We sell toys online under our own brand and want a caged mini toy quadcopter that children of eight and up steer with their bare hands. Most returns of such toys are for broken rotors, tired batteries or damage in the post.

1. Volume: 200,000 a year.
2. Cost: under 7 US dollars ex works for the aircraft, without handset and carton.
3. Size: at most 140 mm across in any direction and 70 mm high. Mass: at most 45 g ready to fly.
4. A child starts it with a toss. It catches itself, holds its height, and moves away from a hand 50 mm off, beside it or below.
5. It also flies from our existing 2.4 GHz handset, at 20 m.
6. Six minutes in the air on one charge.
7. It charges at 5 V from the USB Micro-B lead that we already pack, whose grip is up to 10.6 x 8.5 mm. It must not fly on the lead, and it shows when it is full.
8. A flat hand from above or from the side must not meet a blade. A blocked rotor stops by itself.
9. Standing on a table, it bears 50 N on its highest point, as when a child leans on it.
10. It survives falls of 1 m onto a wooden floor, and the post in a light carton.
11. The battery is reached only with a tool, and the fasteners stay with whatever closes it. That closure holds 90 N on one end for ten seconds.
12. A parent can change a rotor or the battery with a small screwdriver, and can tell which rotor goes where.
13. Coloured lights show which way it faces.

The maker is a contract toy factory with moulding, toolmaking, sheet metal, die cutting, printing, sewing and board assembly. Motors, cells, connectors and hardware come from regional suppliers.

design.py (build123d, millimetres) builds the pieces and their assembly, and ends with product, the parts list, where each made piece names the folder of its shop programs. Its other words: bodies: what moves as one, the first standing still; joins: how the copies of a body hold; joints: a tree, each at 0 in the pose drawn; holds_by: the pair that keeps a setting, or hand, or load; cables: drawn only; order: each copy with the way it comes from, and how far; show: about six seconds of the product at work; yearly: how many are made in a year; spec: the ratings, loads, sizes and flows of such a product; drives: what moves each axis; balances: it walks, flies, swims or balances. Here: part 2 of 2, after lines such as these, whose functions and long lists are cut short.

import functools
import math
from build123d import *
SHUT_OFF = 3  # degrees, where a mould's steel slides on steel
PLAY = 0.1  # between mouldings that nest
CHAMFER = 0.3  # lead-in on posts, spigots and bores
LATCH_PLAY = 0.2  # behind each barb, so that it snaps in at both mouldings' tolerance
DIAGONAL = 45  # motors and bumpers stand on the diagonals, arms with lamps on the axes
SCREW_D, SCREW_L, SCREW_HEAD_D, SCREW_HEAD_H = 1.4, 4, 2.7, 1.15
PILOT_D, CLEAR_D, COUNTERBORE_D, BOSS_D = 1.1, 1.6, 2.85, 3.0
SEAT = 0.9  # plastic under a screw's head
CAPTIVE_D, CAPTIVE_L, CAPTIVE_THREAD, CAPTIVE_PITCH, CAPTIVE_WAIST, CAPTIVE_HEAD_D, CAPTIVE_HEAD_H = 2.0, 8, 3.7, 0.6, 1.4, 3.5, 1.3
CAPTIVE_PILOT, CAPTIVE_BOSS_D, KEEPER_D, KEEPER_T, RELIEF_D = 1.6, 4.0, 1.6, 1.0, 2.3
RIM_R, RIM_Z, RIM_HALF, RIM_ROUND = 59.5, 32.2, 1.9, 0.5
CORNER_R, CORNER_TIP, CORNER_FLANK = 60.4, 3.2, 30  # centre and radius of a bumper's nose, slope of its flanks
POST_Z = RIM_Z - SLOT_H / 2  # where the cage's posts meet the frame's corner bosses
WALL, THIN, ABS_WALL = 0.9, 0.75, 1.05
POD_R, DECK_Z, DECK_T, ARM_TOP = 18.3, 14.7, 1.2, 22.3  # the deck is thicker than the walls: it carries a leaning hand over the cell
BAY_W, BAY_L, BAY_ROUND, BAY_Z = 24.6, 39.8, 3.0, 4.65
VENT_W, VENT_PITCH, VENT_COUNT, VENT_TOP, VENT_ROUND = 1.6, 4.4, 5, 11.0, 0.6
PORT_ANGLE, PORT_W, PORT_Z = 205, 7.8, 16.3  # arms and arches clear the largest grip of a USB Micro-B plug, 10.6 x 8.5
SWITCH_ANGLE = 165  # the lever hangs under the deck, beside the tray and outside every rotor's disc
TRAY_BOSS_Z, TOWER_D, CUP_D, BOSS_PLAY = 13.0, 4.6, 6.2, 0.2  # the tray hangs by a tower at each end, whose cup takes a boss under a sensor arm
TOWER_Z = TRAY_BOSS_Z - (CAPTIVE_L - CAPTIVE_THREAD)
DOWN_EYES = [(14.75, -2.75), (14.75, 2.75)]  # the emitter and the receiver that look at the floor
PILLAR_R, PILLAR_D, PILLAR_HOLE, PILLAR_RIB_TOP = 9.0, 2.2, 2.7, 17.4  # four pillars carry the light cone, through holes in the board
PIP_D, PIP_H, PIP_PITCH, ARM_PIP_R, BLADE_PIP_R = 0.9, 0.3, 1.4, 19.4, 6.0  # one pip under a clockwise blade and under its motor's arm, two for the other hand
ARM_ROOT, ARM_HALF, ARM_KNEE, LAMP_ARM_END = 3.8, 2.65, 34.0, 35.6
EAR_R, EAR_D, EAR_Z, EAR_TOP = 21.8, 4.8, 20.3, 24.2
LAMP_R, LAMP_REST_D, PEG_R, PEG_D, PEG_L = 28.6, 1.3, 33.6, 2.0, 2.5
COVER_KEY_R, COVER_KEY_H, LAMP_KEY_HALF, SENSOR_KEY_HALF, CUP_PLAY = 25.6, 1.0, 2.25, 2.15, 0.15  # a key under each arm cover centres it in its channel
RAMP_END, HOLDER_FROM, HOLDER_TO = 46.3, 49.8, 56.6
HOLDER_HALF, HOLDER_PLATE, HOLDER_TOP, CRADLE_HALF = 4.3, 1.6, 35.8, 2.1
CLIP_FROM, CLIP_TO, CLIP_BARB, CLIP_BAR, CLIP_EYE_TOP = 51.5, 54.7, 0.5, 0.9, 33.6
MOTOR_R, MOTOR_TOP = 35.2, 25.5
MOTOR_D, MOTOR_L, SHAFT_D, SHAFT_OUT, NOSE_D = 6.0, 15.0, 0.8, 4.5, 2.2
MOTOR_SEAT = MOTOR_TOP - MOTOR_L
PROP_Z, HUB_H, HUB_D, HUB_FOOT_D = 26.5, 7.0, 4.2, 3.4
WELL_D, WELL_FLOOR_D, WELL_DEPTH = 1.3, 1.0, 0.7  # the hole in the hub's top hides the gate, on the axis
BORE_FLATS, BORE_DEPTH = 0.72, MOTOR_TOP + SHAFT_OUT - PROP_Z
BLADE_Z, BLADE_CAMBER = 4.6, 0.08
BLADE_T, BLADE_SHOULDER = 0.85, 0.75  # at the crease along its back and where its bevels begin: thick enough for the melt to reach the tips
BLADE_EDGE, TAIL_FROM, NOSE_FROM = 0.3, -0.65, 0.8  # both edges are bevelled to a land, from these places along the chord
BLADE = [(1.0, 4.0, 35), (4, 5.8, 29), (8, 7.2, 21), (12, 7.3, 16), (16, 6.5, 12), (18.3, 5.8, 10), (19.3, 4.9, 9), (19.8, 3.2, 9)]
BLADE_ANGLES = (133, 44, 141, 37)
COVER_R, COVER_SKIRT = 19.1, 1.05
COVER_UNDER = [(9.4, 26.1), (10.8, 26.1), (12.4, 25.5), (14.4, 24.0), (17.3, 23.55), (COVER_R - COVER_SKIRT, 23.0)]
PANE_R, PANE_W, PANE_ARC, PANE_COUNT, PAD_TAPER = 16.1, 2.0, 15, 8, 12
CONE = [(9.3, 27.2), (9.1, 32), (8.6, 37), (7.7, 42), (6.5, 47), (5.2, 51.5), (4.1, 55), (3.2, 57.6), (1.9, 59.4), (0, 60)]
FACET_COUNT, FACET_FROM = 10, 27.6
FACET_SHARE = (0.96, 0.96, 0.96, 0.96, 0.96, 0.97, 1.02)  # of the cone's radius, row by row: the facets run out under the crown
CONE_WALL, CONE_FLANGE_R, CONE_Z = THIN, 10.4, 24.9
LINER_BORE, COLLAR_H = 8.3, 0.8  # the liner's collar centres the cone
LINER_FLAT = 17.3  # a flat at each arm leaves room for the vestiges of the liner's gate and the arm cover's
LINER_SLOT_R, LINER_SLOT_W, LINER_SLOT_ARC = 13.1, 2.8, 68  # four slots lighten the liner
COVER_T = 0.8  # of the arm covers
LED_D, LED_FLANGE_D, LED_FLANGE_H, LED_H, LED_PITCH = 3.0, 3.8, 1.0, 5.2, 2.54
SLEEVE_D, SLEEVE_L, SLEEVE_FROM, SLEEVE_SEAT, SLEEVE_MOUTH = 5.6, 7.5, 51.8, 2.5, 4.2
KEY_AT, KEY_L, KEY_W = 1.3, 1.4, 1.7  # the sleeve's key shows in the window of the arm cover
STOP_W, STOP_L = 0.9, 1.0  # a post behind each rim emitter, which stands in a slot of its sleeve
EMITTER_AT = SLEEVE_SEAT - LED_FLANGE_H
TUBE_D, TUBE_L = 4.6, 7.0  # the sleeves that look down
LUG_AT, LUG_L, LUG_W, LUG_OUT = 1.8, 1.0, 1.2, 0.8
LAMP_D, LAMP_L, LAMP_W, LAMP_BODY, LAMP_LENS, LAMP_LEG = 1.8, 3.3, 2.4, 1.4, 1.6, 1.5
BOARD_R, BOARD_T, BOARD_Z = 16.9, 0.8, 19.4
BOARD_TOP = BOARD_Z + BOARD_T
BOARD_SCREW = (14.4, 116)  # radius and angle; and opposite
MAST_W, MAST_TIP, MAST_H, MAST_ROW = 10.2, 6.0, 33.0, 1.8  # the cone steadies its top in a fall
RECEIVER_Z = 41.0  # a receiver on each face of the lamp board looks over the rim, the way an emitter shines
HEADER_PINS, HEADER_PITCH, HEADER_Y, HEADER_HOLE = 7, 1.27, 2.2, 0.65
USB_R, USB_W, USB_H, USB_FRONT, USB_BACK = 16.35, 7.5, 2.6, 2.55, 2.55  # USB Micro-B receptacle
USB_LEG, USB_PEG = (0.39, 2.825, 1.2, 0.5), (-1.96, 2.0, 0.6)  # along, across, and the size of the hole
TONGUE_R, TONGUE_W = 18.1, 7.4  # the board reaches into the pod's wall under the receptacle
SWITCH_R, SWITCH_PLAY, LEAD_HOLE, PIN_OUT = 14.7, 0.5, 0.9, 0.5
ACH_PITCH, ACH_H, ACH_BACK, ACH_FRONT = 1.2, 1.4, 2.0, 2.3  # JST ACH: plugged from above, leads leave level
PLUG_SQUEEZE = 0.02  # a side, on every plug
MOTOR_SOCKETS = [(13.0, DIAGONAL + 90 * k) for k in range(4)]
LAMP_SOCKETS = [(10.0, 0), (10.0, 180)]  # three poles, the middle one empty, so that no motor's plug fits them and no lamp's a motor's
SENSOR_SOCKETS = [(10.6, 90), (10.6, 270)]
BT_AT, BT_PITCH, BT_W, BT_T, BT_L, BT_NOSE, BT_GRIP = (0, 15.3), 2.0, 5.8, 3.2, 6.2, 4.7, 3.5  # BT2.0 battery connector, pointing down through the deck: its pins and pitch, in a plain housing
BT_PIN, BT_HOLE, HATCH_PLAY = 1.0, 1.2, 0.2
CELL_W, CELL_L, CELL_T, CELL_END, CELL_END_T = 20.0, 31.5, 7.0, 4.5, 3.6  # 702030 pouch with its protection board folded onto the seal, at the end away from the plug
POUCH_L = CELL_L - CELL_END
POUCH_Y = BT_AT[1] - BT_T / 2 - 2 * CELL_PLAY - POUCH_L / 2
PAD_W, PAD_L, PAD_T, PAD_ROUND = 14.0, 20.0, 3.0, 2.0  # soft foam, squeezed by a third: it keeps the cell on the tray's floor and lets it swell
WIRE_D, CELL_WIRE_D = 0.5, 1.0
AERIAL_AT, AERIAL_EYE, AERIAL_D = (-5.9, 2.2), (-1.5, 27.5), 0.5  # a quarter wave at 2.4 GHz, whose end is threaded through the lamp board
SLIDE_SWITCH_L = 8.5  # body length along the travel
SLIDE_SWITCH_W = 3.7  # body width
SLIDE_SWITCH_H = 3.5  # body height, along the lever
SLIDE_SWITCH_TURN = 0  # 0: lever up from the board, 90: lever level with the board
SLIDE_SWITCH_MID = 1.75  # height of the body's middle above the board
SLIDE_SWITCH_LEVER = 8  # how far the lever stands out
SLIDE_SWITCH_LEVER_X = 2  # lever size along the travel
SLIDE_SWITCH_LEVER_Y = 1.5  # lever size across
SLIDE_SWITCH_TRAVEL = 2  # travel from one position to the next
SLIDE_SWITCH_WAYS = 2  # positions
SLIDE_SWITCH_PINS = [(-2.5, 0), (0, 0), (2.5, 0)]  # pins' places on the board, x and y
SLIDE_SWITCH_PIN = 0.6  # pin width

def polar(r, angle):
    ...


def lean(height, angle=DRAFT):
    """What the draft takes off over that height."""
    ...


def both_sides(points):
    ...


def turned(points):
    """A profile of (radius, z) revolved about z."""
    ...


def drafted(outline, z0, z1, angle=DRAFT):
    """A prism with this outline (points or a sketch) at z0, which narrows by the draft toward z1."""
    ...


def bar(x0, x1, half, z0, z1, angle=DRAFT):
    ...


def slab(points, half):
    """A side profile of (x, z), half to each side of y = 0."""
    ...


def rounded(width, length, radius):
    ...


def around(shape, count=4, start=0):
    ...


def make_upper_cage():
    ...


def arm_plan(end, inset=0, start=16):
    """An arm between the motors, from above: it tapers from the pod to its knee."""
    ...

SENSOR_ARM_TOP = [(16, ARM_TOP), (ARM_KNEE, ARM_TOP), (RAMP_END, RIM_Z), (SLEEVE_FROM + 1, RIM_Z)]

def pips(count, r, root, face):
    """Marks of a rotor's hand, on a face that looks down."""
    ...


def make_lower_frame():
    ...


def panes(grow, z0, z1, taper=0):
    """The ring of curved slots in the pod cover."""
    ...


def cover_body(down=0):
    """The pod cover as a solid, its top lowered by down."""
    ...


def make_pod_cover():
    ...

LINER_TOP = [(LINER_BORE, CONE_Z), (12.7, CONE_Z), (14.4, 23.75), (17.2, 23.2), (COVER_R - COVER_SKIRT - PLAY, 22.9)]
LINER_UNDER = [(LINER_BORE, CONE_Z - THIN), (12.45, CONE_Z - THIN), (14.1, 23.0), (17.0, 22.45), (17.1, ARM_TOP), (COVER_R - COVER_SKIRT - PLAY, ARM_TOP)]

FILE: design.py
@functools.cache
def make_pod_liner():
    """Black ring under the cover: it fills the slots and centres the cone, and touches nothing on the board."""
    with BuildPart() as pads:
        add(panes(-PLAY / 2, 23.1, 25, PAD_TAPER))
        add(cover_body(0.15), mode=Mode.INTERSECT)
    with BuildPart() as liner:
        add(turned([*LINER_TOP, *LINER_UNDER[::-1]]))
        add(pads.part)
        bore, top = CONE_FLANGE_R + PLAY, CONE_Z + COLLAR_H
        add(turned([(bore, CONE_Z), (bore + THIN + 0.05, CONE_Z), (bore + THIN + 0.03, top), (bore + CHAMFER, top), (bore + 0.01, top - CHAMFER)]))
        with BuildSketch(Plane.XY.offset(CONE_Z)):  # four notches pilot it on the frame's pillars
            with PolarLocations(PILLAR_R - 1, 4, DIAGONAL):
                SlotCenterToCenter(2, PILLAR_D + 2.5 * PLAY)
        extrude(amount=-THIN, mode=Mode.SUBTRACT)
        with BuildSketch(Plane.XY.offset(CONE_Z)):
            with BuildLine(mode=Mode.PRIVATE) as path:
                CenterArc((0, 0), LINER_SLOT_R, DIAGONAL - LINER_SLOT_ARC / 2, LINER_SLOT_ARC)
            with PolarLocations(0, 4):
                SlotArc(path.edge(), LINER_SLOT_W)
        extrude(amount=ARM_TOP - CONE_Z, mode=Mode.SUBTRACT)
        # A tongue closes the notch above the charging socket, and clocks the liner
        inner, outer, bottom = LINER_UNDER[-2][0], LINER_UNDER[-1][0], BOARD_TOP + 0.3
        tongue = turned([(inner + 0.03, ARM_TOP), (outer - 0.03, ARM_TOP), (outer - 0.07, bottom), (inner + 0.07, bottom)])
        add(Rot(0, 0, PORT_ANGLE) * (tongue & bar(15, 21, PORT_W / 2, ARM_TOP + 0.5, bottom - 0.5, PAD_TAPER)))
        add(around(block(LINER_FLAT, COVER_R, -COVER_R, COVER_R, bottom, CONE_Z)), mode=Mode.SUBTRACT)
    return liner.part


def cone_inside():
    """The cone's profile, one wall further in."""
    ways = [Vector(0, 1), *[(Vector(b) - Vector(a)).normalized() for a, b in zip(CONE, CONE[2:])], Vector(-1, 0)]
    return [(r - CONE_WALL * way.Y, z + CONE_WALL * way.X) for (r, z), way in zip(CONE, ways)]


def faceted(profile, foot, facets_from):
    """A cone of this profile on a foot, with its lengthwise facets; two of them face the rim's optics."""
    flats = [(r * share, z) for (r, z), share in zip(profile, FACET_SHARE)]
    flats[0] = (flats[0][0], facets_from)
    with BuildPart() as facet:
        with BuildSketch(Plane.XZ):
            with BuildLine():
                Spline(*flats)
                Polyline(flats[-1], (CONE_FLANGE_R, flats[-1][1]), (CONE_FLANGE_R, facets_from - 1), flats[0])
            make_face()
        extrude(amount=4, both=True)
    with BuildPart() as cone:
        with BuildSketch(Plane.XZ):
            with BuildLine():
                Spline(*profile, tangents=((-0.025, 1), (-1, 0)))
                Polyline(profile[0], *foot, (0, foot[-1][1]), profile[-1])
            make_face()
        revolve(axis=Axis.Z)
        add(around(facet.part, FACET_COUNT, 90), mode=Mode.SUBTRACT)
    return cone.part


@functools.cache
def make_light_cone():
    inside, top, r = cone_inside(), COVER_UNDER[0][1], CONE_FLANGE_R
    with BuildPart() as cone:
        add(faceted(CONE, [(CONE[0][0] + 0.02, top), (r - 0.02, top), (r, CONE_Z + CHAMFER / 2), (r - CHAMFER / 2, CONE_Z)], FACET_FROM))
        add(faceted(inside, [(inside[0][0] + 0.05, CONE_Z)], FACET_FROM), mode=Mode.SUBTRACT)
    return cone.part


def arm_cover_holes():
    """For the pod cover's ear, with a lead-in, and for the lamp, whose lens it grips."""
    r, top = EAR_D / 2 + CUP_PLAY, ARM_TOP + COVER_T
    with BuildPart() as holes:
        add(Pos(EAR_R, 0) * turned([(0, ARM_TOP), (r, ARM_TOP), (r, top - 0.2), (r + 0.2, top), (0, top)]))
        with Locations((LAMP_R, 0, ARM_TOP)):
            Cylinder(LAMP_D / 2 - 0.02, COVER_T, align=(Align.CENTER, Align.CENTER, Align.MIN))
    return holes.part


def cover_key(half):
    """A rib across an arm's channel, with a lead-in at each end."""
    low = ARM_TOP - COVER_KEY_H
    side = [(half, ARM_TOP + 0.2), (half - 0.02, low + 1.5 * CHAMFER), (half - 1.5 * CHAMFER, low)]
    return Pos(COVER_KEY_R, 0) * Rot(0, 0, 90) * slab([*side, *[(-y, z) for y, z in side[::-1]]], THIN / 2)


COVER_FROM = COVER_R - COVER_SKIRT + 0.3


@functools.cache
def make_lamp_cover():
    with BuildPart() as cover:
        add(drafted(arm_plan(LAMP_ARM_END, lean(ARM_TOP - DECK_Z), COVER_FROM), ARM_TOP, ARM_TOP + COVER_T))
        chamfer(cover.edges().group_by(Axis.Z)[-1], 0.2)
        add(arm_cover_holes(), mode=Mode.SUBTRACT)
        with Locations((PEG_R, 0, ARM_TOP)):
            Cylinder(PEG_D / 2, PEG_L, align=(Align.CENTER, Align.CENTER, Align.MAX))
        chamfer(cover.edges().group_by(Axis.Z)[0], CHAMFER)
        add(cover_key(LAMP_KEY_HALF))
    return cover.part


HOOD_TOP = [(COVER_FROM, ARM_TOP + COVER_T), (ARM_KNEE - 0.3, ARM_TOP + COVER_T), (RAMP_END - 0.4, RIM_Z + 0.7), (RAMP_END + 0.9, RIM_Z + 1.2), (HOLDER_FROM - 1.3, RIM_Z + 2.5), (HOLDER_FROM + 0.1, HOLDER_TOP - 0.2), (HOLDER_FROM + 1, HOLDER_TOP - 0.2)]


def hood_room(grow=0):
    """Under the cover of an optic's holder."""
    roof = HOLDER_TOP - THIN + grow
    with BuildPart() as room:
        add(bar(HOLDER_FROM + THIN - grow, HOLDER_TO + 1, HOLDER_HALF - THIN + grow, RIM_Z - 0.01, roof))
        add(slab([(RAMP_END + 0.3, RIM_Z - 0.01), (RAMP_END + 1.3, RIM_Z + 0.45 + grow), (HOLDER_FROM - 0.8, RIM_Z + 1.9 + grow), (HOLDER_FROM + 0.4, roof - 0.3), (HOLDER_FROM + 2, roof - 0.3), (HOLDER_FROM + 2, RIM_Z - 0.01)], ARM_HALF - THIN - 0.15 + grow))
    return room.part


@functools.cache
def make_sensor_cover():
    catch, inside = RIM_Z - HOLDER_PLATE - LATCH_PLAY, HOLDER_HALF - THIN
    leg = [(inside + 0.05, RIM_Z + 0.5), (HOLDER_HALF - 0.2, RIM_Z + 0.5), (HOLDER_HALF, RIM_Z), (HOLDER_HALF, catch), (HOLDER_HALF + CLIP_BARB, catch), (HOLDER_HALF + CLIP_BARB, catch - 0.4), (inside + 0.55, catch - 1.3), (inside + 0.1, catch - 1.3)]
    with BuildPart() as cover:
        add(drafted(arm_plan(HOLDER_FROM + 1, lean(ARM_TOP - DECK_Z), COVER_FROM), ARM_TOP, HOLDER_TOP))
        add(slab([(COVER_FROM, ARM_TOP), *SENSOR_ARM_TOP[1:3], (HOLDER_FROM + 1, RIM_Z), *HOOD_TOP[::-1]], 6), mode=Mode.INTERSECT)
        with BuildPart(mode=Mode.PRIVATE) as hood:
            add(bar(HOLDER_FROM, HOLDER_TO, HOLDER_HALF, RIM_Z, HOLDER_TOP))
            chamfer(hood.edges().group_by(Axis.Z)[-1].filter_by(Axis.X), 0.4)
        add(hood.part)
        add(hood_room(), mode=Mode.SUBTRACT)
        add([Pos((CLIP_FROM + CLIP_TO) / 2, 0) * copy for copy in around(slab(leg, (CLIP_TO - CLIP_FROM) / 2 - 0.05), 2, 90)])
        add(arm_cover_holes(), mode=Mode.SUBTRACT)
        add(cover_key(SENSOR_KEY_HALF))
        with BuildSketch(Plane.XY.offset(HOLDER_TOP)):
            with Locations((SLEEVE_FROM + KEY_AT, 0)):
                Rectangle(KEY_L + 2 * PLAY, KEY_W + 2 * PLAY)
        extrude(amount=-THIN, mode=Mode.SUBTRACT)
    return cover.part


def tray_vent(top):
    """A slot round the lower edge of an end wall, along +x: it tapers as a shut-off, and its top corners are round."""
    with BuildPart() as vent:
        add(bar(BAY_L / 2 - ABS_WALL - 1, BAY_L / 2 + 1, VENT_W / 2 + lean(VENT_TOP - BAY_Z - 1, SHUT_OFF), BAY_Z - 1, top, SHUT_OFF))
        fillet(vent.edges().group_by(Axis.Z)[-1].filter_by(Axis.X), VENT_ROUND)
    return vent.part


def tray_vents():
    """The middle one of each end stops under the tower"""
    return [copy for y in row(VENT_COUNT, VENT_PITCH) for copy in around(Pos(0, y) * tray_vent(VENT_TOP if y else TOWER_Z - CHAMFER), 2, 90)]


def tray_tower(d, bottom):
    """Stands out of an end wall, along +x."""
    with BuildSketch() as plan:
        SlotCenterPoint((EAR_R - 1.5, 0), (EAR_R, 0), d)
    return drafted(plan.sketch, DECK_Z, bottom)


def tray_body(inset):
    with BuildPart() as body:
        add(drafted(rounded(BAY_W - 2 * inset, BAY_L - 2 * inset, BAY_ROUND - inset), DECK_Z, BAY_Z + inset))
        fillet(body.edges().group_by(Axis.Z)[0], 1.4 - inset)
    return body.part


@functools.cache
def make_battery_tray():
    with BuildPart() as tray:
        add(tray_body(0))
        add(around(tray_tower(TOWER_D, TOWER_Z) + tray_tower(CUP_D, TRAY_BOSS_Z - ABS_WALL), 2, 90))
        add([tray_body(ABS_WALL), *tray_vents()], mode=Mode.SUBTRACT)
        keeper, cup = TOWER_Z + KEEPER_T, CAPTIVE_BOSS_D / 2 + BOSS_PLAY
        bore = turned([(0, TOWER_Z), (KEEPER_D / 2, TOWER_Z), (KEEPER_D / 2, keeper), (RELIEF_D / 2, keeper), (RELIEF_D / 2 + lean(TRAY_BOSS_Z - keeper), TRAY_BOSS_Z),
                       (cup - lean(DECK_Z - TRAY_BOSS_Z), TRAY_BOSS_Z), (cup, DECK_Z), (0, DECK_Z)])
        add(around(Pos(EAR_R, 0) * bore, 2, 90), mode=Mode.SUBTRACT)
    return tray.part


def blade_point(row, along, up):
    """A point of a blade's section: along the chord from -1 to 1 (the leading edge), and up from the chord."""
    r, chord, angle = row
    y, z = polar(along * chord / 2, angle)
    return Vector(r, y, BLADE_Z + z + up / math.cos(math.radians(angle)))


def blade():
    """A cambered blade along +x with a crease along its back and bevelled edges; its leading edge is at +y."""
    stations = [(-1, BLADE_EDGE), (TAIL_FROM, BLADE_SHOULDER), (0, BLADE_T), (NOSE_FROM, BLADE_SHOULDER), (1, BLADE_EDGE)]
    sections = []
    for row in BLADE:
        back, belly = [[blade_point(row, along, side * thick / 2 + (1 - along ** 2) * BLADE_CAMBER * row[1]) for along, thick in stations[::side]] for side in (1, -1)]
        sections.append(Wire([*Wire.make_polygon([*belly[3:], *back, *belly[:2]], close=False).edges(), Edge.make_three_point_arc(*belly[1:4])]))
    return Solid.make_loft(sections)


def propeller(marks):
    """An anticlockwise propeller with so many pips under each blade."""
    with BuildPart() as rotor:
        with BuildSketch(Plane.XZ) as hub:
            Polygon((0, 0), (HUB_FOOT_D / 2, 0), (HUB_D / 2, BLADE_Z - 1.8), (HUB_D / 2, BLADE_Z + 1), (HUB_D / 2 - 0.03, HUB_H), (0, HUB_H), align=None)
            fillet(hub.vertices().group_by(Axis.Y)[-1].sort_by(Axis.X)[-1], 0.3)
        revolve(axis=Axis.Z)
        add(around(blade(), 2))
        add([copy for pip in pips(marks, BLADE_PIP_R, BLADE_Z + 0.6, BLADE_Z + 0.1) for copy in around(pip, 2)])
        # The 0.8 mm motor shaft crushes the flats of a square bore, whose corners take what it displaces, and stops on its floor
        with BuildSketch():
            Rectangle(BORE_FLATS, BORE_FLATS)
        extrude(amount=BORE_DEPTH, mode=Mode.SUBTRACT)
        add(turned([(0, 0), (SHAFT_D / 2 + 0.3, 0), (SHAFT_D / 2 - 0.1, 0.4), (0, 0.4)]), mode=Mode.SUBTRACT)
        add(turned([(0, HUB_H), (WELL_D / 2, HUB_H), (WELL_FLOOR_D / 2, HUB_H - WELL_DEPTH), (0, HUB_H - WELL_DEPTH)]), mode=Mode.SUBTRACT)
    return rotor.part


@functools.cache
def make_propeller_ccw():
    with BuildPart() as rotor:
        add(propeller(2))
    return rotor.part


@functools.cache
def make_propeller_cw():
    with BuildPart() as rotor:
        add(propeller(1))
        mirror(about=Plane.XZ, mode=Mode.REPLACE)
    return rotor.part


@functools.cache
def make_optic_sleeve():
    """Along z from its rear face; the bore grips a T-1 emitter, 0.05 tight."""
    r, grip, flange = SLEEVE_D / 2, LED_D / 2 - 0.025, LED_FLANGE_D / 2 + 0.05
    with BuildPart() as sleeve:
        add(turned([(flange + 0.05, 0), (r - 0.03, 0), (r, KEY_AT), (r - lean(SLEEVE_L - KEY_AT), SLEEVE_L - 0.3), (r - 0.35, SLEEVE_L), (SLEEVE_MOUTH / 2, SLEEVE_L), (SLEEVE_MOUTH / 2 - 0.3, SLEEVE_SEAT + 2.4),
                    (grip, SLEEVE_SEAT + 2.2), (grip, SLEEVE_SEAT + 0.2), (grip + 0.2, SLEEVE_SEAT), (flange, SLEEVE_SEAT)]))
        with Locations((-(r - 0.4), 0, KEY_AT)):
            Box(HOLDER_TOP - RIM_Z - r + 0.3, KEY_W, KEY_L, align=(Align.MAX, Align.CENTER, Align.CENTER))
        Box(SLEEVE_D, STOP_W + 2 * PLAY, EMITTER_AT + PLAY, align=(Align.MIN, Align.CENTER, Align.MIN), mode=Mode.SUBTRACT)
    return sleeve.part


@functools.cache
def make_floor_sleeve():
    """Keeps the floor emitter's light out of its receiver. Its lug lies over the deck, so that it cannot drop out"""
    r, grip = TUBE_D / 2, LED_D / 2 - 0.025
    with BuildPart() as sleeve:
        add(turned([(grip + 0.2, 0), (r - 0.03, 0), (r, LUG_AT), (r - lean(TUBE_L - LUG_AT), TUBE_L), (grip + 0.07, TUBE_L), (grip, 2.6), (grip, 0.2)]))
        with Locations((0.4 - r, 0, LUG_AT)):
            Box(LUG_OUT + 0.4, LUG_W, LUG_L, align=(Align.MAX, Align.CENTER, Align.CENTER))
    return sleeve.part


@functools.cache
def make_foam_pad():
    with BuildPart() as pad:
        with BuildSketch():
            RectangleRounded(PAD_W, PAD_L, PAD_ROUND)
        extrude(amount=PAD_T)
    return pad.part


def row(count, pitch):
    return [(k - (count - 1) / 2) * pitch for k in range(count)]


def on_board(r, angle, z=BOARD_TOP):
    return Location((*polar(r, angle), z), (0, 0, angle))


@functools.cache
def make_main_board():
    with BuildPart() as board:
        with BuildSketch():
            Circle(BOARD_R)
            with PolarLocations(TONGUE_R / 2, 1, PORT_ANGLE):
                Rectangle(TONGUE_R, TONGUE_W)
            with PolarLocations(BOARD_SCREW[0], 2, BOARD_SCREW[1]):
                Circle(CLEAR_D / 2, mode=Mode.SUBTRACT)
            with PolarLocations(PILLAR_R, 4, DIAGONAL):
                Circle(PILLAR_HOLE / 2, mode=Mode.SUBTRACT)
            with Locations(*[(x, HEADER_Y) for x in row(HEADER_PINS, HEADER_PITCH)], AERIAL_AT):
                Circle(HEADER_HOLE / 2, mode=Mode.SUBTRACT)
            with Locations(*[(BT_AT[0] + x, BT_AT[1]) for x in row(2, BT_PITCH)]):
                Circle(BT_HOLE / 2, mode=Mode.SUBTRACT)
            with Locations(*[(x, y + leg) for x, y in DOWN_EYES for leg in row(2, LED_PITCH)], *[on_board(SWITCH_R, SWITCH_ANGLE, 0) * Pos(0, y) for y, _ in SLIDE_SWITCH_PINS]):
                Circle(LEAD_HOLE / 2, mode=Mode.SUBTRACT)
            for side in (1, -1):
                with Locations(on_board(USB_R, PORT_ANGLE, 0) * Pos(USB_LEG[0], side * USB_LEG[1])):
                    SlotOverall(*USB_LEG[2:], mode=Mode.SUBTRACT)
                with Locations(on_board(USB_R, PORT_ANGLE, 0) * Pos(USB_PEG[0], side * USB_PEG[1])):
                    Circle(USB_PEG[2] / 2, mode=Mode.SUBTRACT)
        extrude(amount=BOARD_T)
    return board.part


@functools.cache
def make_lamp_board():
    """Stands in the cone and carries its three lamps and both infrared receivers"""
    with BuildPart() as board:
        with BuildSketch():
            Polygon((-MAST_W / 2, 0), (MAST_W / 2, 0), (MAST_TIP / 2, MAST_H), (-MAST_TIP / 2, MAST_H), align=None)
            with Locations(*[(x, MAST_ROW) for x in row(HEADER_PINS, HEADER_PITCH)], AERIAL_EYE):
                Circle(HEADER_HOLE / 2, mode=Mode.SUBTRACT)
        extrude(amount=BOARD_T)
    return board.part


# Bought parts

def block(x0, x1, y0, y1, z0, z1):
    return Solid.make_box(x1 - x0, y1 - y0, z1 - z0, Plane((x0, y0, z0)))


def make_motor_can():
    with BuildPart() as can:
        Cylinder(MOTOR_D / 2, MOTOR_L, align=(Align.CENTER, Align.CENTER, Align.MAX))
        fillet(can.edges().group_by(Axis.Z)[-1], 0.4)
        Cylinder(NOSE_D / 2, 1.0)
        with Locations((0, 0, -MOTOR_L)):
            Cylinder(MOTOR_D / 2 - 0.5, 0.8, mode=Mode.SUBTRACT)  # the brush cap lies inside the rim
        with Locations((0, 0, 0.5)):
            Hole(SHAFT_D / 2 + 0.03, MOTOR_L - 1.5)
    return can.part


def make_motor_shaft():
    with BuildPart() as shaft:
        with Locations((0, 0, SHAFT_OUT)):
            Cylinder(SHAFT_D / 2, SHAFT_OUT + MOTOR_L - 3, align=(Align.CENTER, Align.CENTER, Align.MAX))
        chamfer(shaft.edges().group_by(Axis.Z)[-1], 0.1)
    return shaft.part


def make_screw():
    with BuildPart() as screw:
        add(turned([(0, -SCREW_L), (0.15, -SCREW_L), (SCREW_D / 2, 1.1 - SCREW_L), (SCREW_D / 2, 0), (SCREW_HEAD_D / 2, 0), (SCREW_HEAD_D / 2, 0.65), (0.95, SCREW_HEAD_H), (0, SCREW_HEAD_H)]))
        with Locations((0, 0, SCREW_HEAD_H)):
            for turn in (0, 90):
                Box(1.5, 0.35, 1.4, rotation=(0, 0, turn), mode=Mode.SUBTRACT)
    return screw.part


def make_captive_screw():
    r, waist, head = CAPTIVE_D / 2, CAPTIVE_WAIST / 2, CAPTIVE_HEAD_D / 2
    with BuildPart() as screw:
        add(turned([(0, -CAPTIVE_L), (waist, -CAPTIVE_L), (r, CAPTIVE_PITCH - CAPTIVE_L), (r, CAPTIVE_THREAD - CAPTIVE_L), (waist, CAPTIVE_THREAD - CAPTIVE_L), (waist, 0),
                    (head, 0), (head, CAPTIVE_HEAD_H - 0.5), (head - 0.5, CAPTIVE_HEAD_H), (0, CAPTIVE_HEAD_H)]))
        with Locations((0, 0, CAPTIVE_HEAD_H)):
            for turn in (0, 90):
                Box(2.0, 0.45, 1.6, rotation=(0, 0, turn), mode=Mode.SUBTRACT)
    return screw.part


def make_emitter():
    """The T-1 package, which the floor receiver has too."""
    with BuildPart() as led:
        Cylinder(LED_D / 2, LED_H, align=(Align.CENTER, Align.CENTER, Align.MIN))
        fillet(led.edges().group_by(Axis.Z)[-1], LED_D / 2 - 0.05)
        Cylinder(LED_FLANGE_D / 2, LED_FLANGE_H, align=(Align.CENTER, Align.CENTER, Align.MIN))
        add([block(-0.25, 0.25, y - 0.25, y + 0.25, -LAMP_LEG, 0) for y in row(2, LED_PITCH)])
    return led.part


def make_lamp():
    """The shoulder of its body lies on z = 0."""
    with BuildPart() as led:
        Cylinder(LAMP_D / 2, LAMP_LENS, align=(Align.CENTER, Align.CENTER, Align.MIN))
        fillet(led.edges().group_by(Axis.Z)[-1], LAMP_D / 2 - 0.1)
        Box(LAMP_L, LAMP_W, LAMP_BODY, align=(Align.CENTER, Align.CENTER, Align.MAX))
        add([block(x - 0.25, x + 0.25, -0.25, 0.25, -LAMP_BODY - LAMP_LEG, -LAMP_BODY) for x in row(2, LED_PITCH)])
    return led.part


def make_lead_socket(poles):
    """JST ACH header; its leads leave toward +x."""
    half = poles * ACH_PITCH / 2 + 0.9
    with BuildPart() as socket:
        add(block(-ACH_BACK, ACH_FRONT, -half, half, 0, ACH_H))
        add(make_lead_plug(poles, 0), mode=Mode.SUBTRACT)
    return socket.part


def make_lead_plug(poles, squeeze=PLUG_SQUEEZE):
    half = poles * ACH_PITCH / 2 + 0.35 + squeeze
    with BuildPart() as plug:
        add(block(-ACH_BACK + 0.6 - squeeze, ACH_FRONT - 0.6 + squeeze, -half, half, 0.2, ACH_H))
        add(block(ACH_FRONT - 0.6, ACH_FRONT + 0.4, -half + 0.5, half - 0.5, 0.2, ACH_H))  # its shoulders take the pull of the leads
        add(block(-ACH_BACK, -ACH_BACK + 1.2, half - 0.5, half, 0.2, ACH_H), mode=Mode.SUBTRACT)  # key
    return plug.part


def battery_nose(squeeze):
    """The plug's nose, keyed by two bevels."""
    long, short = BT_W / 2 - 0.5 + squeeze, BT_T / 2 - 0.5 + squeeze
    with BuildPart() as nose:
        with BuildSketch(Plane.XY.offset(BT_L - BT_NOSE)):
            Polygon(*[(x, y) for y, x in both_sides([(-short, long), (short - 0.6, long), (short, long - 0.6)])], align=None)
        extrude(amount=BT_NOSE, dir=(0, 0, 1))
    return nose.part


def make_battery_socket():
    """On z = 0, its mouth toward +z."""
    with BuildPart() as socket:
        add(block(-BT_W / 2, BT_W / 2, -BT_T / 2, BT_T / 2, 0, BT_L))
        add(battery_nose(0), mode=Mode.SUBTRACT)
        with Locations(*[(x, 0) for x in row(2, BT_PITCH)]):
            Cylinder(BT_PIN / 2, BOARD_T + PIN_OUT, align=(Align.CENTER, Align.CENTER, Align.MAX))
    return socket.part


def make_battery_plug():
    with BuildPart() as plug:
        add(battery_nose(PLUG_SQUEEZE))
        add(block(-BT_W / 2, BT_W / 2, -BT_T / 2, BT_T / 2, BT_L, BT_L + BT_GRIP))
    return plug.part


def make_charge_socket():
    """On z = 0, its mouth toward +x."""
    with BuildPart() as socket:
        with BuildSketch(Plane.YZ.offset(-USB_BACK)) as shell:
            Polygon(*[(y, z) for z, y in both_sides([(0, USB_W / 2 - 0.9), (0.9, USB_W / 2), (USB_H, USB_W / 2)])], align=None)
        extrude(amount=USB_BACK + USB_FRONT)
        with BuildSketch(Plane.YZ.offset(USB_FRONT)):
            offset(shell.sketch_local, amount=-0.3, kind=Kind.INTERSECTION)
            with Locations((0, 1.6)):
                Rectangle(5.0, 0.6, mode=Mode.SUBTRACT)  # tongue
        extrude(amount=-3.6, mode=Mode.SUBTRACT)
        x, y, length, width = USB_LEG
        add([block(x - length / 2 + 0.2, x + length / 2 - 0.2, side * y - width / 2 + 0.12, side * y + width / 2 - 0.12, -BOARD_T, 0.2) for side in (1, -1)])
        with Locations(*[(USB_PEG[0], side * USB_PEG[1]) for side in (1, -1)]):
            Cylinder(USB_PEG[2] / 2 - 0.05, BOARD_T - 0.2, align=(Align.CENTER, Align.CENTER, Align.MAX))
    return socket.part

def make_slide_switch_body():
    run = SLIDE_SWITCH_TRAVEL * (SLIDE_SWITCH_WAYS - 1)
    with BuildPart() as body:
        with Locations(Location((0, 0, SLIDE_SWITCH_MID), (SLIDE_SWITCH_TURN, 0, 0))):
            Box(SLIDE_SWITCH_L - 0.4, SLIDE_SWITCH_W - 0.4, SLIDE_SWITCH_H)  # base
            with Locations((0, 0, 0.4)):
                Box(SLIDE_SWITCH_L, SLIDE_SWITCH_W, SLIDE_SWITCH_H - 0.8)  # steel frame folded round it
            with Locations((0, 0, SLIDE_SWITCH_H / 2)):
                Box(SLIDE_SWITCH_LEVER_X + run + 0.2, SLIDE_SWITCH_LEVER_Y + 0.2, 2, mode=Mode.SUBTRACT)
        with Locations(*SLIDE_SWITCH_PINS):  # cropped after soldering
            Box(SLIDE_SWITCH_PIN, 0.4, BOARD_T + PIN_OUT, align=(Align.CENTER, Align.CENTER, Align.MAX))
    return body.part


def make_slide_switch_lever():
    with BuildPart() as lever:  # drawn at the -x end of its travel
        with Locations(Location((-SLIDE_SWITCH_TRAVEL * (SLIDE_SWITCH_WAYS - 1) / 2, 0, SLIDE_SWITCH_MID), (SLIDE_SWITCH_TURN, 0, 0))):
            with Locations((0, 0, SLIDE_SWITCH_H / 2 - 0.95)):
                Box(SLIDE_SWITCH_LEVER_X, SLIDE_SWITCH_LEVER_Y, SLIDE_SWITCH_LEVER + 0.95, align=(Align.CENTER, Align.CENTER, Align.MIN))
    return lever.part


def make_lamp_header():
    """Right-angle pins, down through the main board and forward through the lamp board."""
    with BuildPart() as header:
        add(block(-HEADER_PINS * HEADER_PITCH / 2, HEADER_PINS * HEADER_PITCH / 2, BOARD_T / 2, BOARD_T / 2 + 1, 0, MAST_ROW + 1))
        for x in row(HEADER_PINS, HEADER_PITCH):
            add(block(x - 0.2, x + 0.2, -BOARD_T / 2 - 0.6, HEADER_Y + 0.2, MAST_ROW - 0.2, MAST_ROW + 0.2))
            add(block(x - 0.2, x + 0.2, HEADER_Y - 0.2, HEADER_Y + 0.2, -BOARD_T - 0.6, MAST_ROW))
    return header.part


def make_battery():
    """The pouch, about its middle, with its protection board taped onto the seal at -y."""
    with BuildPart() as cell:
        add(block(-CELL_W / 2, CELL_W / 2, -POUCH_L / 2, POUCH_L / 2, 0, CELL_T))
        fillet(cell.edges().filter_by(Axis.Y), 2)
        fillet(cell.faces().sort_by(Axis.Y)[-1].edges(), 0.7)
        add(block(-CELL_W / 2 + 2, CELL_W / 2 - 2, POUCH_L / 2 - CELL_L, -POUCH_L / 2, 0, CELL_END_T))
        fillet(cell.faces().sort_by(Axis.Y)[0].edges().filter_by(Axis.X), 0.7)
    return cell.part


def under_board(x, y, angle):
    return Location((x, y, BOARD_Z), (0, 0, angle)) * Rot(180, 0, 0)


MOTOR_ANGLES = [DIAGONAL + 90 * k for k in range(4)]
MOTORS = [Location((*polar(MOTOR_R, a), MOTOR_TOP), (0, 0, a)) for a in MOTOR_ANGLES]
PROPELLERS = [Location((*polar(MOTOR_R, a), PROP_Z), (0, 0, turn)) for a, turn in zip(MOTOR_ANGLES, BLADE_ANGLES)]
LAMPS = [Location((*polar(LAMP_R, a), ARM_TOP), (0, 0, a)) for a in (0, 90, 180, 270)]
OPTICS = [Rot(0, 0, a) * Location((SLEEVE_FROM, 0, RIM_Z), (0, 90, 0)) for a in (90, 270)]
FLOOR_EYES = [under_board(*at, 0) for at in DOWN_EYES]
SWITCH = under_board(*polar(SWITCH_R, SWITCH_ANGLE), SWITCH_ANGLE - 90)

if __name__ == "__main__":
    can, shaft, screw, emitter, lamp = make_motor_can(), make_motor_shaft(), make_screw(), make_emitter(), make_lamp()
    socket_2, socket_3, socket_4 = make_lead_socket(2), make_lead_socket(3), make_lead_socket(4)
    plug_2, plug_3, plug_4 = make_lead_plug(2), make_lead_plug(3), make_lead_plug(4)
    captive, upward = make_captive_screw(), Rot(180, 0, 0)
    assembly = Compound(children=[
        Location((0, 0, 0)) * make_lower_frame(),  # Lower frame-1
        Location((0, 0, 0)) * make_upper_cage(),  # Upper cage-1
        Location((0, 0, 0)) * make_pod_cover(),  # Pod cover-1
        Location((0, 0, 0)) * make_pod_liner(),  # Pod liner-1
        Location((0, 0, 0)) * make_light_cone(),  # Light cone-1
        Location((0, 0, 0)) * make_battery_tray(),  # Battery tray-1
        *around(make_lamp_cover(), 2),  # Lamp cover
        *around(make_sensor_cover(), 2, 90),  # Sensor cover
        *[place * can for place in MOTORS],  # Motor can
        *[place * shaft for place in MOTORS],  # Motor shaft
        *[place * make_propeller_cw() for place in PROPELLERS[0::2]],  # Propeller CW
        *[place * make_propeller_ccw() for place in PROPELLERS[1::2]],  # Propeller CCW
        *[place * make_optic_sleeve() for place in OPTICS],  # Optic sleeve
        *[place * Pos(0, 0, EMITTER_AT) * emitter for place in OPTICS],  # Infrared emitter
        FLOOR_EYES[0] * emitter,  # Infrared emitter-3
        FLOOR_EYES[1] * emitter,  # Floor receiver-1
        *[place * Pos(0, 0, LED_FLANGE_H) * make_floor_sleeve() for place in FLOOR_EYES],  # Floor sleeve
        LAMPS[0] * lamp,  # Blue lamp-1
        LAMPS[1] * lamp,  # Green lamp-1
        LAMPS[2] * lamp,  # White lamp-1
        LAMPS[3] * lamp,  # Red lamp-1
        Location((0, 0, BOARD_Z)) * make_main_board(),  # Main board-1
        Location((0, BOARD_T / 2, BOARD_TOP), (90, 0, 0)) * make_lamp_board(),  # Lamp board-1
        Location((0, 0, BOARD_TOP)) * make_lamp_header(),  # Lamp header-1
        *[on_board(*at) * socket_2 for at in MOTOR_SOCKETS],  # Two-pole socket
        *[on_board(*at) * plug_2 for at in MOTOR_SOCKETS],  # Two-pole plug
        *[on_board(*at) * socket_3 for at in LAMP_SOCKETS],  # Three-pole socket
        *[on_board(*at) * plug_3 for at in LAMP_SOCKETS],  # Three-pole plug
        *[on_board(*at) * socket_4 for at in SENSOR_SOCKETS],  # Four-pole socket
        *[on_board(*at) * plug_4 for at in SENSOR_SOCKETS],  # Four-pole plug
        under_board(*BT_AT, 0) * make_battery_socket(),  # Battery socket-1
        under_board(*BT_AT, 0) * make_battery_plug(),  # Battery plug-1
        under_board(*polar(USB_R, PORT_ANGLE), PORT_ANGLE) * make_charge_socket(),  # Charge socket-1
        SWITCH * make_slide_switch_body(),  # Switch body-1
        SWITCH * make_slide_switch_lever(),  # Switch lever-1
        Location((0, 0, DECK_Z - PAD_T)) * make_foam_pad(),  # Foam pad-1
        Location((0, POUCH_Y, BAY_Z + ABS_WALL)) * make_battery(),  # Battery-1
        *around(Location((BOARD_SCREW[0], 0, BOARD_TOP)) * screw, 2, BOARD_SCREW[1]),  # Screw
        *around(Location((EAR_R, 0, EAR_Z + SEAT)) * screw),  # Screw
        *around(Location((CORNER_R, 0, POST_Z - SEAT)) * upward * screw, 4, DIAGONAL),  # Screw
        *around(Location((EAR_R, 0, TOWER_Z)) * upward * captive, 2, 90),  # Captive screw
    ])


def lead(finish, points, d=WIRE_D):
    """A lead on the frame through these points."""
    ways = [(b - a).normalized() for a, b in zip([points[0], *points[:-1]], [*points[1:], points[-1]])]
    return {"d": d, "finish": finish, "through": [["frame", [round(v, 2) for v in p], [round(v, 3) for v in way]] for p, way in zip(points, ways)]}


def arm_lead(finish, angle, way, socket, across):
    """A lead along the arm at that angle, through (radius, across, z), to its pole of a plug."""
    points = [Vector(p).rotate(Axis.Z, angle) for p in way]
    pole = (on_board(*socket) * Pos(ACH_FRONT + 0.4, across, 0.8)).position
    between = (points[-1] + pole) / 2
    return lead(finish, [*points, Vector(between.X, between.Y, pole.Z + (points[-1] - pole).length / 8), pole])


def motor_way(side):
    return [(r, side * 0.35, z) for r, z in ((MOTOR_R + 1.5, MOTOR_SEAT + 0.4), (MOTOR_R + 0.8, 9.8), (MOTOR_R - 1, 9.4), (32.2, 9.9), (30.4, 11.6), (27, 15.3), (22.5, 19.4), (19.4, 20.9), (17.5, 21.2))]


def lamp_way(side):
    return [(LAMP_R + side * LED_PITCH / 2, side * 0.25, ARM_TOP - LAMP_BODY - 1.2), (LAMP_R + side * LED_PITCH / 2 - 1.1, side * 1.15, 19.6), (24.4, side * 1.8, 19.6), (EAR_R, side * 2.0, 19.6), (19.6, side * 1.8, 20.1), (17.6, side * 1.0, 21.1)]


def emitter_way(side):
    return [(r, side * y, z) for r, y, z in ((SLEEVE_FROM + 0.2, LED_PITCH / 2, RIM_Z), (49.5, 1.2, 31.9), (46.3, 1.1, 30.7), (40, 1.1, 24.8), (34, 1.1, 19.8), (LAMP_R, 1.4, 18.5), (EAR_R, 1.95, 18.7), (19.2, 2.3, 19.4), (17.3, 2.1, 20.9))]


def battery_way(side):
    """From the plug down to the tray's floor, and along the cell's side, one over the other, to its protection board: enough to lift the cell aside and grip the plug."""
    bend, low = 3 * CELL_WIRE_D, BOARD_Z - BT_L - BT_GRIP
    x, y, beside = BT_AT[0] + side * BT_PITCH / 2, BT_AT[1] + 1.3 - side * 0.55, CELL_W / 2 + 0.6 * CELL_WIRE_D
    rise = 1.2 * CELL_WIRE_D if side < 0 else 0
    down = [(x + bend + dx, BT_AT[1] + (y - BT_AT[1]) * share, low + dz) for angle, share in ((180, 0), (225, 0.3), (270, 0.9)) for dx, dz in [polar(bend, angle)]]
    corner = [(beside - bend + dx, y - bend + dy, low - bend + rise * share) for angle, share in ((90, 0.7), (45, 0.95), (0, 1)) for dx, dy in [polar(bend, angle)]]
    along = [(beside, at, low - bend + rise) for at in row(3, 2.5 * bend)[::-1]]
    home = [(beside - bend + dx, POUCH_Y - POUCH_L / 2 + CELL_WIRE_D / 2 + dy, low - bend + rise) for angle in (0, -42, -84) for dx, dy in [polar(bend, angle)]]
    return [Vector(p) for p in (*down, *corner, *along, *home)]


def aerial_way():
    """Up behind the lamp board, beside its receiver, and through the eye near its top."""
    x, z = AERIAL_EYE[0], BOARD_TOP + AERIAL_EYE[1]
    return [Vector(p) for p in ((*AERIAL_AT, BOARD_Z), (*AERIAL_AT, BOARD_TOP + 4), (-3.9, 2.2, RECEIVER_Z), (x - 0.6, 2.2, z - 2), (x - 0.1, 1.6, z - 0.5), (x, 0.4, z), (x, -1.4, z))]


def copies(name, *numbers):
    return [f"{name}-{n}" for n in numbers]


def step(names, way, travel):
    return {"put": names, "from": [round(v, 4) for v in way], "travel": travel}


UP, DOWN = (0, 0, 1), (0, 0, -1)
BLUE, BLACK = "#1fb4ee plastic", "#262626 plastic"
ROTORS = (1, 2, 3, 4)
PROPELLER_NAMES = ("Propeller CW-1", "Propeller CCW-1", "Propeller CW-2", "Propeller CCW-2")
LAMP_COVERS = {"Blue lamp-1": "Lamp cover-1", "Green lamp-1": "Sensor cover-1", "White lamp-1": "Lamp cover-2", "Red lamp-1": "Sensor cover-2"}
LEAD_SOCKETS = copies("Two-pole socket", *ROTORS) + copies("Three-pole socket", 1, 2) + copies("Four-pole socket", 1, 2)
LEAD_PLUGS = [name.replace("socket", "plug") for name in LEAD_SOCKETS]
UNDER_BOARD = ["Battery socket-1", "Charge socket-1", "Infrared emitter-3", "Floor receiver-1"]
MOTOR = "coreless motor 6 x 15, shaft 0.8, 3.7 V, 70000 rpm, 1.6 A, with 30 AWG leads"  # the winding of 19000 rpm a volt, which still lifts well on a sagging cell
SLIDE_SWITCH = "slide switch SPDT, 8.5 x 3.7, 2 mm travel, lever 8"

product = {
    "name": "Caged hand-controlled toy quadcopter",
    "yearly": 200000,
    "pieces": {
        "Lower frame": {"folder": "lower_frame", "material": "PP", "finish": BLUE},  # PP impact copolymer, the one resin of all the blue PP pieces
        "Upper cage": {"folder": "upper_cage", "material": "PP", "finish": BLUE},
        "Pod cover": {"folder": "pod_cover", "material": "PP", "finish": BLUE},
        "Pod liner": {"folder": "pod_liner", "material": "PP", "finish": BLACK},
        "Light cone": {"folder": "light_cone", "material": "PP", "finish": "clear"},  # a clarified grade: it passes infrared, and fills a thin, light wall
        "Battery tray": {"folder": "battery_tray", "material": "ABS", "finish": BLUE},
        "Lamp cover": {"folder": "lamp_cover", "material": "PP", "finish": BLUE},
        "Sensor cover": {"folder": "sensor_cover", "material": "PP", "finish": BLUE},
        "Propeller CW": {"folder": "propeller_cw", "material": "PP", "finish": BLACK},
        "Propeller CCW": {"folder": "propeller_ccw", "material": "PP", "finish": BLACK},
        "Optic sleeve": {"folder": "optic_sleeve", "material": "PP", "finish": BLACK},
        "Floor sleeve": {"folder": "floor_sleeve", "material": "PP", "finish": BLACK},
        "Foam pad": {"folder": "foam_pad", "material": "foam", "finish": "black foam"},
        "Main board": {"folder": "main_board", "material": "FR4", "finish": "black"},
        "Lamp board": {"folder": "lamp_board", "material": "FR4", "finish": "white"},
        "Motor can": {"bought": MOTOR, "material": "steel, nickel plated", "finish": "nickel", "grams": 1.6},
        "Motor shaft": {"bought": MOTOR, "material": "stainless steel", "finish": "steel", "grams": 0.09},
        # The thermistor is on the cell's own protection board, so only two leads leave it. Pouch and board are drawn as one
        "Battery": {"bought": "lithium polymer pouch cell 702030, 3.7 V, 300 mAh, 30C, with protection board, thermistor and thin-wall 24 AWG leads", "material": "foil pouch, lithium polymer", "finish": "#c8402e plastic", "grams": 8},
        "Infrared emitter": {"bought": "infrared LED 3 mm (T-1), 940 nm, 1.3 V, 50 mA, 0.065 W", "material": "epoxy", "finish": "#17171c plastic", "grams": 0.08},
        "Floor receiver": {"bought": "infrared phototransistor SFH 309 FA, 3 mm (T-1), with daylight filter", "material": "epoxy", "finish": "#17171c plastic", "grams": 0.08},
        "Blue lamp": {"bought": "LED 1.8 mm, blue, 20 mA, 0.06 W", "material": "epoxy", "finish": "#6fb8ff plastic", "grams": 0.04},
        "Green lamp": {"bought": "LED 1.8 mm, green, 20 mA, 0.06 W", "material": "epoxy", "finish": "#b8ee70 plastic", "grams": 0.04},
        "White lamp": {"bought": "LED 1.8 mm, white, 20 mA, 0.06 W", "material": "epoxy", "finish": "white plastic", "grams": 0.04},
        "Red lamp": {"bought": "LED 1.8 mm, red, 20 mA, 0.06 W", "material": "epoxy", "finish": "#ff8060 plastic", "grams": 0.04},
        "Lamp header": {"bought": "pin header 1 x 7, 1.27 mm pitch, right angle", "material": "brass, nylon", "finish": "white plastic", "grams": 0.08},
        "Two-pole socket": {"bought": "connector JST ACH header BM02B, 2 poles, 2 A", "material": "LCP, brass", "finish": "white plastic", "grams": 0.03},
        "Two-pole plug": {"bought": "connector JST ACH plug ACHR-02V, 2 poles, 2 A, crimped", "material": "PBT, brass", "finish": "white plastic", "grams": 0.02},
        "Three-pole socket": {"bought": "connector JST ACH header BM03B, 3 poles, 2 A", "material": "LCP, brass", "finish": "white plastic", "grams": 0.04},
        "Three-pole plug": {"bought": "connector JST ACH plug ACHR-03V, 3 poles, 2 A, crimped", "material": "PBT, brass", "finish": "white plastic", "grams": 0.03},
        "Four-pole socket": {"bought": "connector JST ACH header BM04B, 4 poles, 2 A", "material": "LCP, brass", "finish": "white plastic", "grams": 0.05},
        "Four-pole plug": {"bought": "connector JST ACH plug ACHR-04V, 4 poles, 2 A, crimped", "material": "PBT, brass", "finish": "white plastic", "grams": 0.04},
        "Battery socket": {"bought": "battery connector BT2.0, upright board socket, 2 poles, 1 mm gold pins, 9 A", "material": "nylon, brass", "finish": "white plastic", "grams": 0.18},
        "Battery plug": {"bought": "battery connector BT2.0, plug, 2 poles, 9 A", "material": "nylon, brass", "finish": "white plastic", "grams": 0.12},
        "Charge socket": {"bought": "USB Micro-B receptacle, 5 V, with through-hole legs", "material": "stainless steel, LCP", "finish": "blackened steel", "grams": 0.2},
        "Switch body": {"bought": SLIDE_SWITCH, "material": "zinc steel", "finish": "zinc steel", "grams": 0.24},
        "Switch lever": {"bought": SLIDE_SWITCH, "material": "pom", "finish": "black plastic", "grams": 0.04},
        "Screw": {"bought": "TAPPING 1.4x4"},
        "Captive screw": {"bought": "captive thread-forming screw 2 x 8, pan head, waisted shank", "material": "steel", "finish": "zinc steel", "grams": 0.21,
                          "threads": [{"male": True, "d": CAPTIVE_D, "pitch": -CAPTIVE_PITCH, "from": [0, 0, CAPTIVE_THREAD - CAPTIVE_L], "to": [0, 0, -CAPTIVE_L]}]},
    },
    "bodies": {"frame": ["Lower frame-1"], **{f"rotor {n}": [f"Motor shaft-{n}", name] for n, name in zip(ROTORS, PROPELLER_NAMES)}, "switch": ["Switch lever-1"]},
    "joins": [
        ["Upper cage-1", "Lower frame-1", "snap"],
        *[["Upper cage-1", name, "snap"] for name in copies("Optic sleeve", 1, 2)],  # the skirt springs over their noses; they carry nothing, since screws and hooks hold the cage
        # No press fit holds by a round bore alone: there are claws, crushed ribs and flats, the rests under the lamps, the posts behind the emitters and the floor sleeves' lugs
        *[[f"Motor can-{n}", "Lower frame-1", how] for n in ROTORS for how in ("press", "snap")],
        *[[name, f"Motor shaft-{n}", "press"] for n, name in zip(ROTORS, PROPELLER_NAMES)],
        *[[name, "Lower frame-1", "snap"] for name in copies("Sensor cover", 1, 2)],
        *[[name, "Lower frame-1", "press"] for name in copies("Lamp cover", 1, 2)],
        *[[name, cover, "press"] for name, cover in LAMP_COVERS.items()],
        *[[f"Infrared emitter-{n}", f"Optic sleeve-{n}", "press"] for n in (1, 2)],
        ["Floor sleeve-1", "Infrared emitter-3", "press"], ["Floor sleeve-2", "Floor receiver-1", "press"],
        *[[name, "Main board-1", "solder"] for name in [*LEAD_SOCKETS, *UNDER_BOARD, "Switch body-1", "Lamp header-1"]],
        ["Lamp header-1", "Lamp board-1", "solder"],
        # Plugs are pushed in by hand, and hold by their own contacts and pips
        *[[plug, socket, "press"] for plug, socket in zip(LEAD_PLUGS, LEAD_SOCKETS)],
        ["Battery plug-1", "Battery socket-1", "press"],
        ["Foam pad-1", "Battery-1", "glue"],  # self-adhesive
    ],
    "joints": [
        *[{"name": f"rotor {n}", "type": "hinge", "on": "frame", "moves": f"rotor {n}", "at": list(place.position), "axis": DOWN if n % 2 else UP} for n, place in zip(ROTORS, MOTORS)],
        {"name": "power", "type": "slide", "on": "frame", "moves": "switch", "at": list((SWITCH * Pos(0, 0, SLIDE_SWITCH_MID)).position), "axis": [*polar(1, SWITCH_ANGLE - 90), 0],
         "range": [0, SLIDE_SWITCH_TRAVEL], "holds_by": ["Switch body-1", "Switch lever-1"]},  # by the switch's own detent
    ],
    # Direct drive: 0.5 mN m an ampere, 0.9 ohm, and 0.06 in each switch with its plug and leads. A propeller gives 15.5 g for 0.74 mN m at 32,000 rpm, and the cage takes 7% of that. Cell, protection, leads, plug and Q1 have 0.1 ohm.
    # Hover, 40 g: 26,600 rpm, 0.51 mN m and 1.1 A a motor, at three quarters of full throttle.
    # Full throttle at half charge (3.7 V, sagging to 3.1): 31,700 rpm, 1.5 A a motor and 56 g, 1.4 times the weight; 1.65 times when full, 1.3 at 3.5 V.
    # The peak is the controller's limit of 2 A a motor; a blocked one would draw 4 A without it.
    "drives": [{"joint": f"rotor {n}", "by": [f"Motor can-{n}", f"Motor shaft-{n}"], "rated": 0.0005, "peak": 0.001, "speed": 186000, "brake": False} for n in ROTORS],
    "balances": True,
    # Rails: BATT, 3.7 V, 3.2 A in hover, 6.3 A at full throttle and 8.3 A at most, from the cell (9 A) by the red and black 24 AWG leads (thin-wall XLPE, UL 3302) and the BT2.0 plug J1 (9 A).
    #   VBUS, 5 V, 0.26 A: from the USB socket J2 to the charger U5. Through D8 and D9 it lights the red lamp in the cone's tip until the cell is full; D7 holds Q1 off while a cable is in.
    #   VSYS, 3.7 V, 8.3 A: BATT through Q1, which the slide switch SW1 turns on; off, it cuts motors and logic. The controller eases the throttle and lands before it sags under 2.9 V.
    #   +2V5, 2.5 V, 60 mA: regulator U4.
    # Motors 1 to 4, 2 A each at most: low-side switches Q2 to Q5 with flywheel diodes, plugs J3 to J6 (2 A), a pair of 30 AWG leads in each channel arm.
    #   Between two pulses the controller reads each motor's back EMF by a divider (R21 to R24 over R26 to R29). It shortens the pulses so that the winding takes no more than 2 A,
    #   and stops all four when one stands still for 0.1 s, in which it warms by 1 K.
    # Rim emitters, 35 mA: Q6 and Q7, plugs J9 and J10, leads under the sensor covers. They flash in turn; each one's echo reaches the receiver on its side of the lamp board, and U1 by the header J11.
    # Floor emitter, 35 mA: Q8, which the controller reads. Both are soldered in the board.
    # Arm lamps, 5 mA each: Q9, the three-pole plugs J7 and J8, and J9 and J10. Cone lamps: the controller U1, by the header J11. Gyroscope, barometer and the radio for the handset are on the main board.
    "cables": [
        *[arm_lead(f"{colour} pvc", angle, motor_way(side), socket, side * ACH_PITCH / 2)
          for angle, socket, pair in zip(MOTOR_ANGLES, MOTOR_SOCKETS, [("red", "blue"), ("white", "black")] * 2) for side, colour in zip((1, -1), pair)],
        *[arm_lead(f"{colour} pvc", socket[1], lamp_way(side), socket, side * across)
          for sockets, across in ((LAMP_SOCKETS, ACH_PITCH), (SENSOR_SOCKETS, ACH_PITCH / 2)) for socket in sockets for side, colour in ((1, "red"), (-1, "black"))],
        *[arm_lead(f"{colour} pvc", socket[1], emitter_way(side), socket, side * ACH_PITCH * 1.5) for socket in SENSOR_SOCKETS for side, colour in ((1, "yellow"), (-1, "blue"))],
        *[lead(f"{colour} XLPE", battery_way(side), CELL_WIRE_D) for side, colour in ((-1, "red"), (1, "black"))],
        lead("white pvc", aerial_way(), AERIAL_D),
    ],
    "order": [
        {"put": ["Lower frame-1"]},
        *[step([f"Motor can-{n}", f"Motor shaft-{n}"], UP, 25) for n in ROTORS],
        {"group": "lamp mast", "steps": [{"put": ["Lamp board-1"]}, step(["Lamp header-1"], (0, 1, 0), 5)]},
        {"group": "electronics", "steps": [
            {"put": ["Main board-1"]},
            step(LEAD_SOCKETS, UP, 10),
            step(UNDER_BOARD, DOWN, 10),
            step(["Switch body-1", "Switch lever-1"], DOWN, 10),
            step(["@lamp mast"], UP, 10),
            step(copies("Floor sleeve", 1, 2), DOWN, 12)]},
        step(["@electronics"], UP, 30),
        step(copies("Screw", 1, 2), UP, 12),
        *[part for n, side in ((1, 1), (2, -1)) for part in (
            {"group": f"optic {n}", "steps": [{"put": [f"Optic sleeve-{n}"]}, step([f"Infrared emitter-{n}"], (0, -side, 0), 10)]}, step([f"@optic {n}"], UP, 12))],
        *[part for name, cover in LAMP_COVERS.items() for part in (
            {"group": f"lit {cover}", "steps": [{"put": [cover]}, step([name], DOWN, 8)]}, step([f"@lit {cover}"], UP, 15))],
        step(LEAD_PLUGS, UP, 10),  # they came in on the leads of the motors, emitters and lamps, and are now pushed home
        step(["Pod liner-1"], UP, 38),
        step(["Light cone-1"], UP, 33),
        step(["Pod cover-1"], UP, 45),
        step(copies("Screw", 3, 4, 5, 6), UP, 12),
        step(list(PROPELLER_NAMES), UP, 12),
        step(["Upper cage-1"], UP, 36),
        step(copies("Screw", 7, 8, 9, 10), DOWN, 12),
        step(["Battery plug-1"], DOWN, 20),  # on the cell's leads; it stands clear of the deck, and is gripped by its two ends
        {"group": "padded cell", "steps": [{"put": ["Battery-1"]}, step(["Foam pad-1"], UP, 12)]},
        step(["@padded cell"], DOWN, 20),
        step(["Battery tray-1"], DOWN, 20),
        step(copies("Captive screw", 1, 2), DOWN, 18),
    ],
    "show": [
        {"move": {"power": SLIDE_SWITCH_TRAVEL}, "seconds": 0.6},
        {"light": True, "seconds": 0.6},
        {"move": {f"rotor {n}": 720 for n in ROTORS}, "seconds": 1.4},
        {"move": {f"rotor {n}": 2880 for n in ROTORS}, "seconds": 2, "steady": True},
        {"move": {f"rotor {n}": 5040 if n % 2 else 4320 for n in ROTORS}, "seconds": 1.6, "steady": True},
    ],
    "spec": {"size": [120, 120, 60], "grams": 40, "volts": 3.7, "watts": 11, "run_hours": 0.1,
             "loads": [{"on": "Light cone-1", "newtons": 50, "way": DOWN, "at": [0, 0, CONE[-1][1]]},  # a child's hand leans on its tip
                       {"on": "Battery tray-1", "newtons": 90, "way": DOWN, "at": [0, -BAY_L / 2, VENT_TOP + 1]}]},  # the tension test for toys: ten seconds, on one end
}
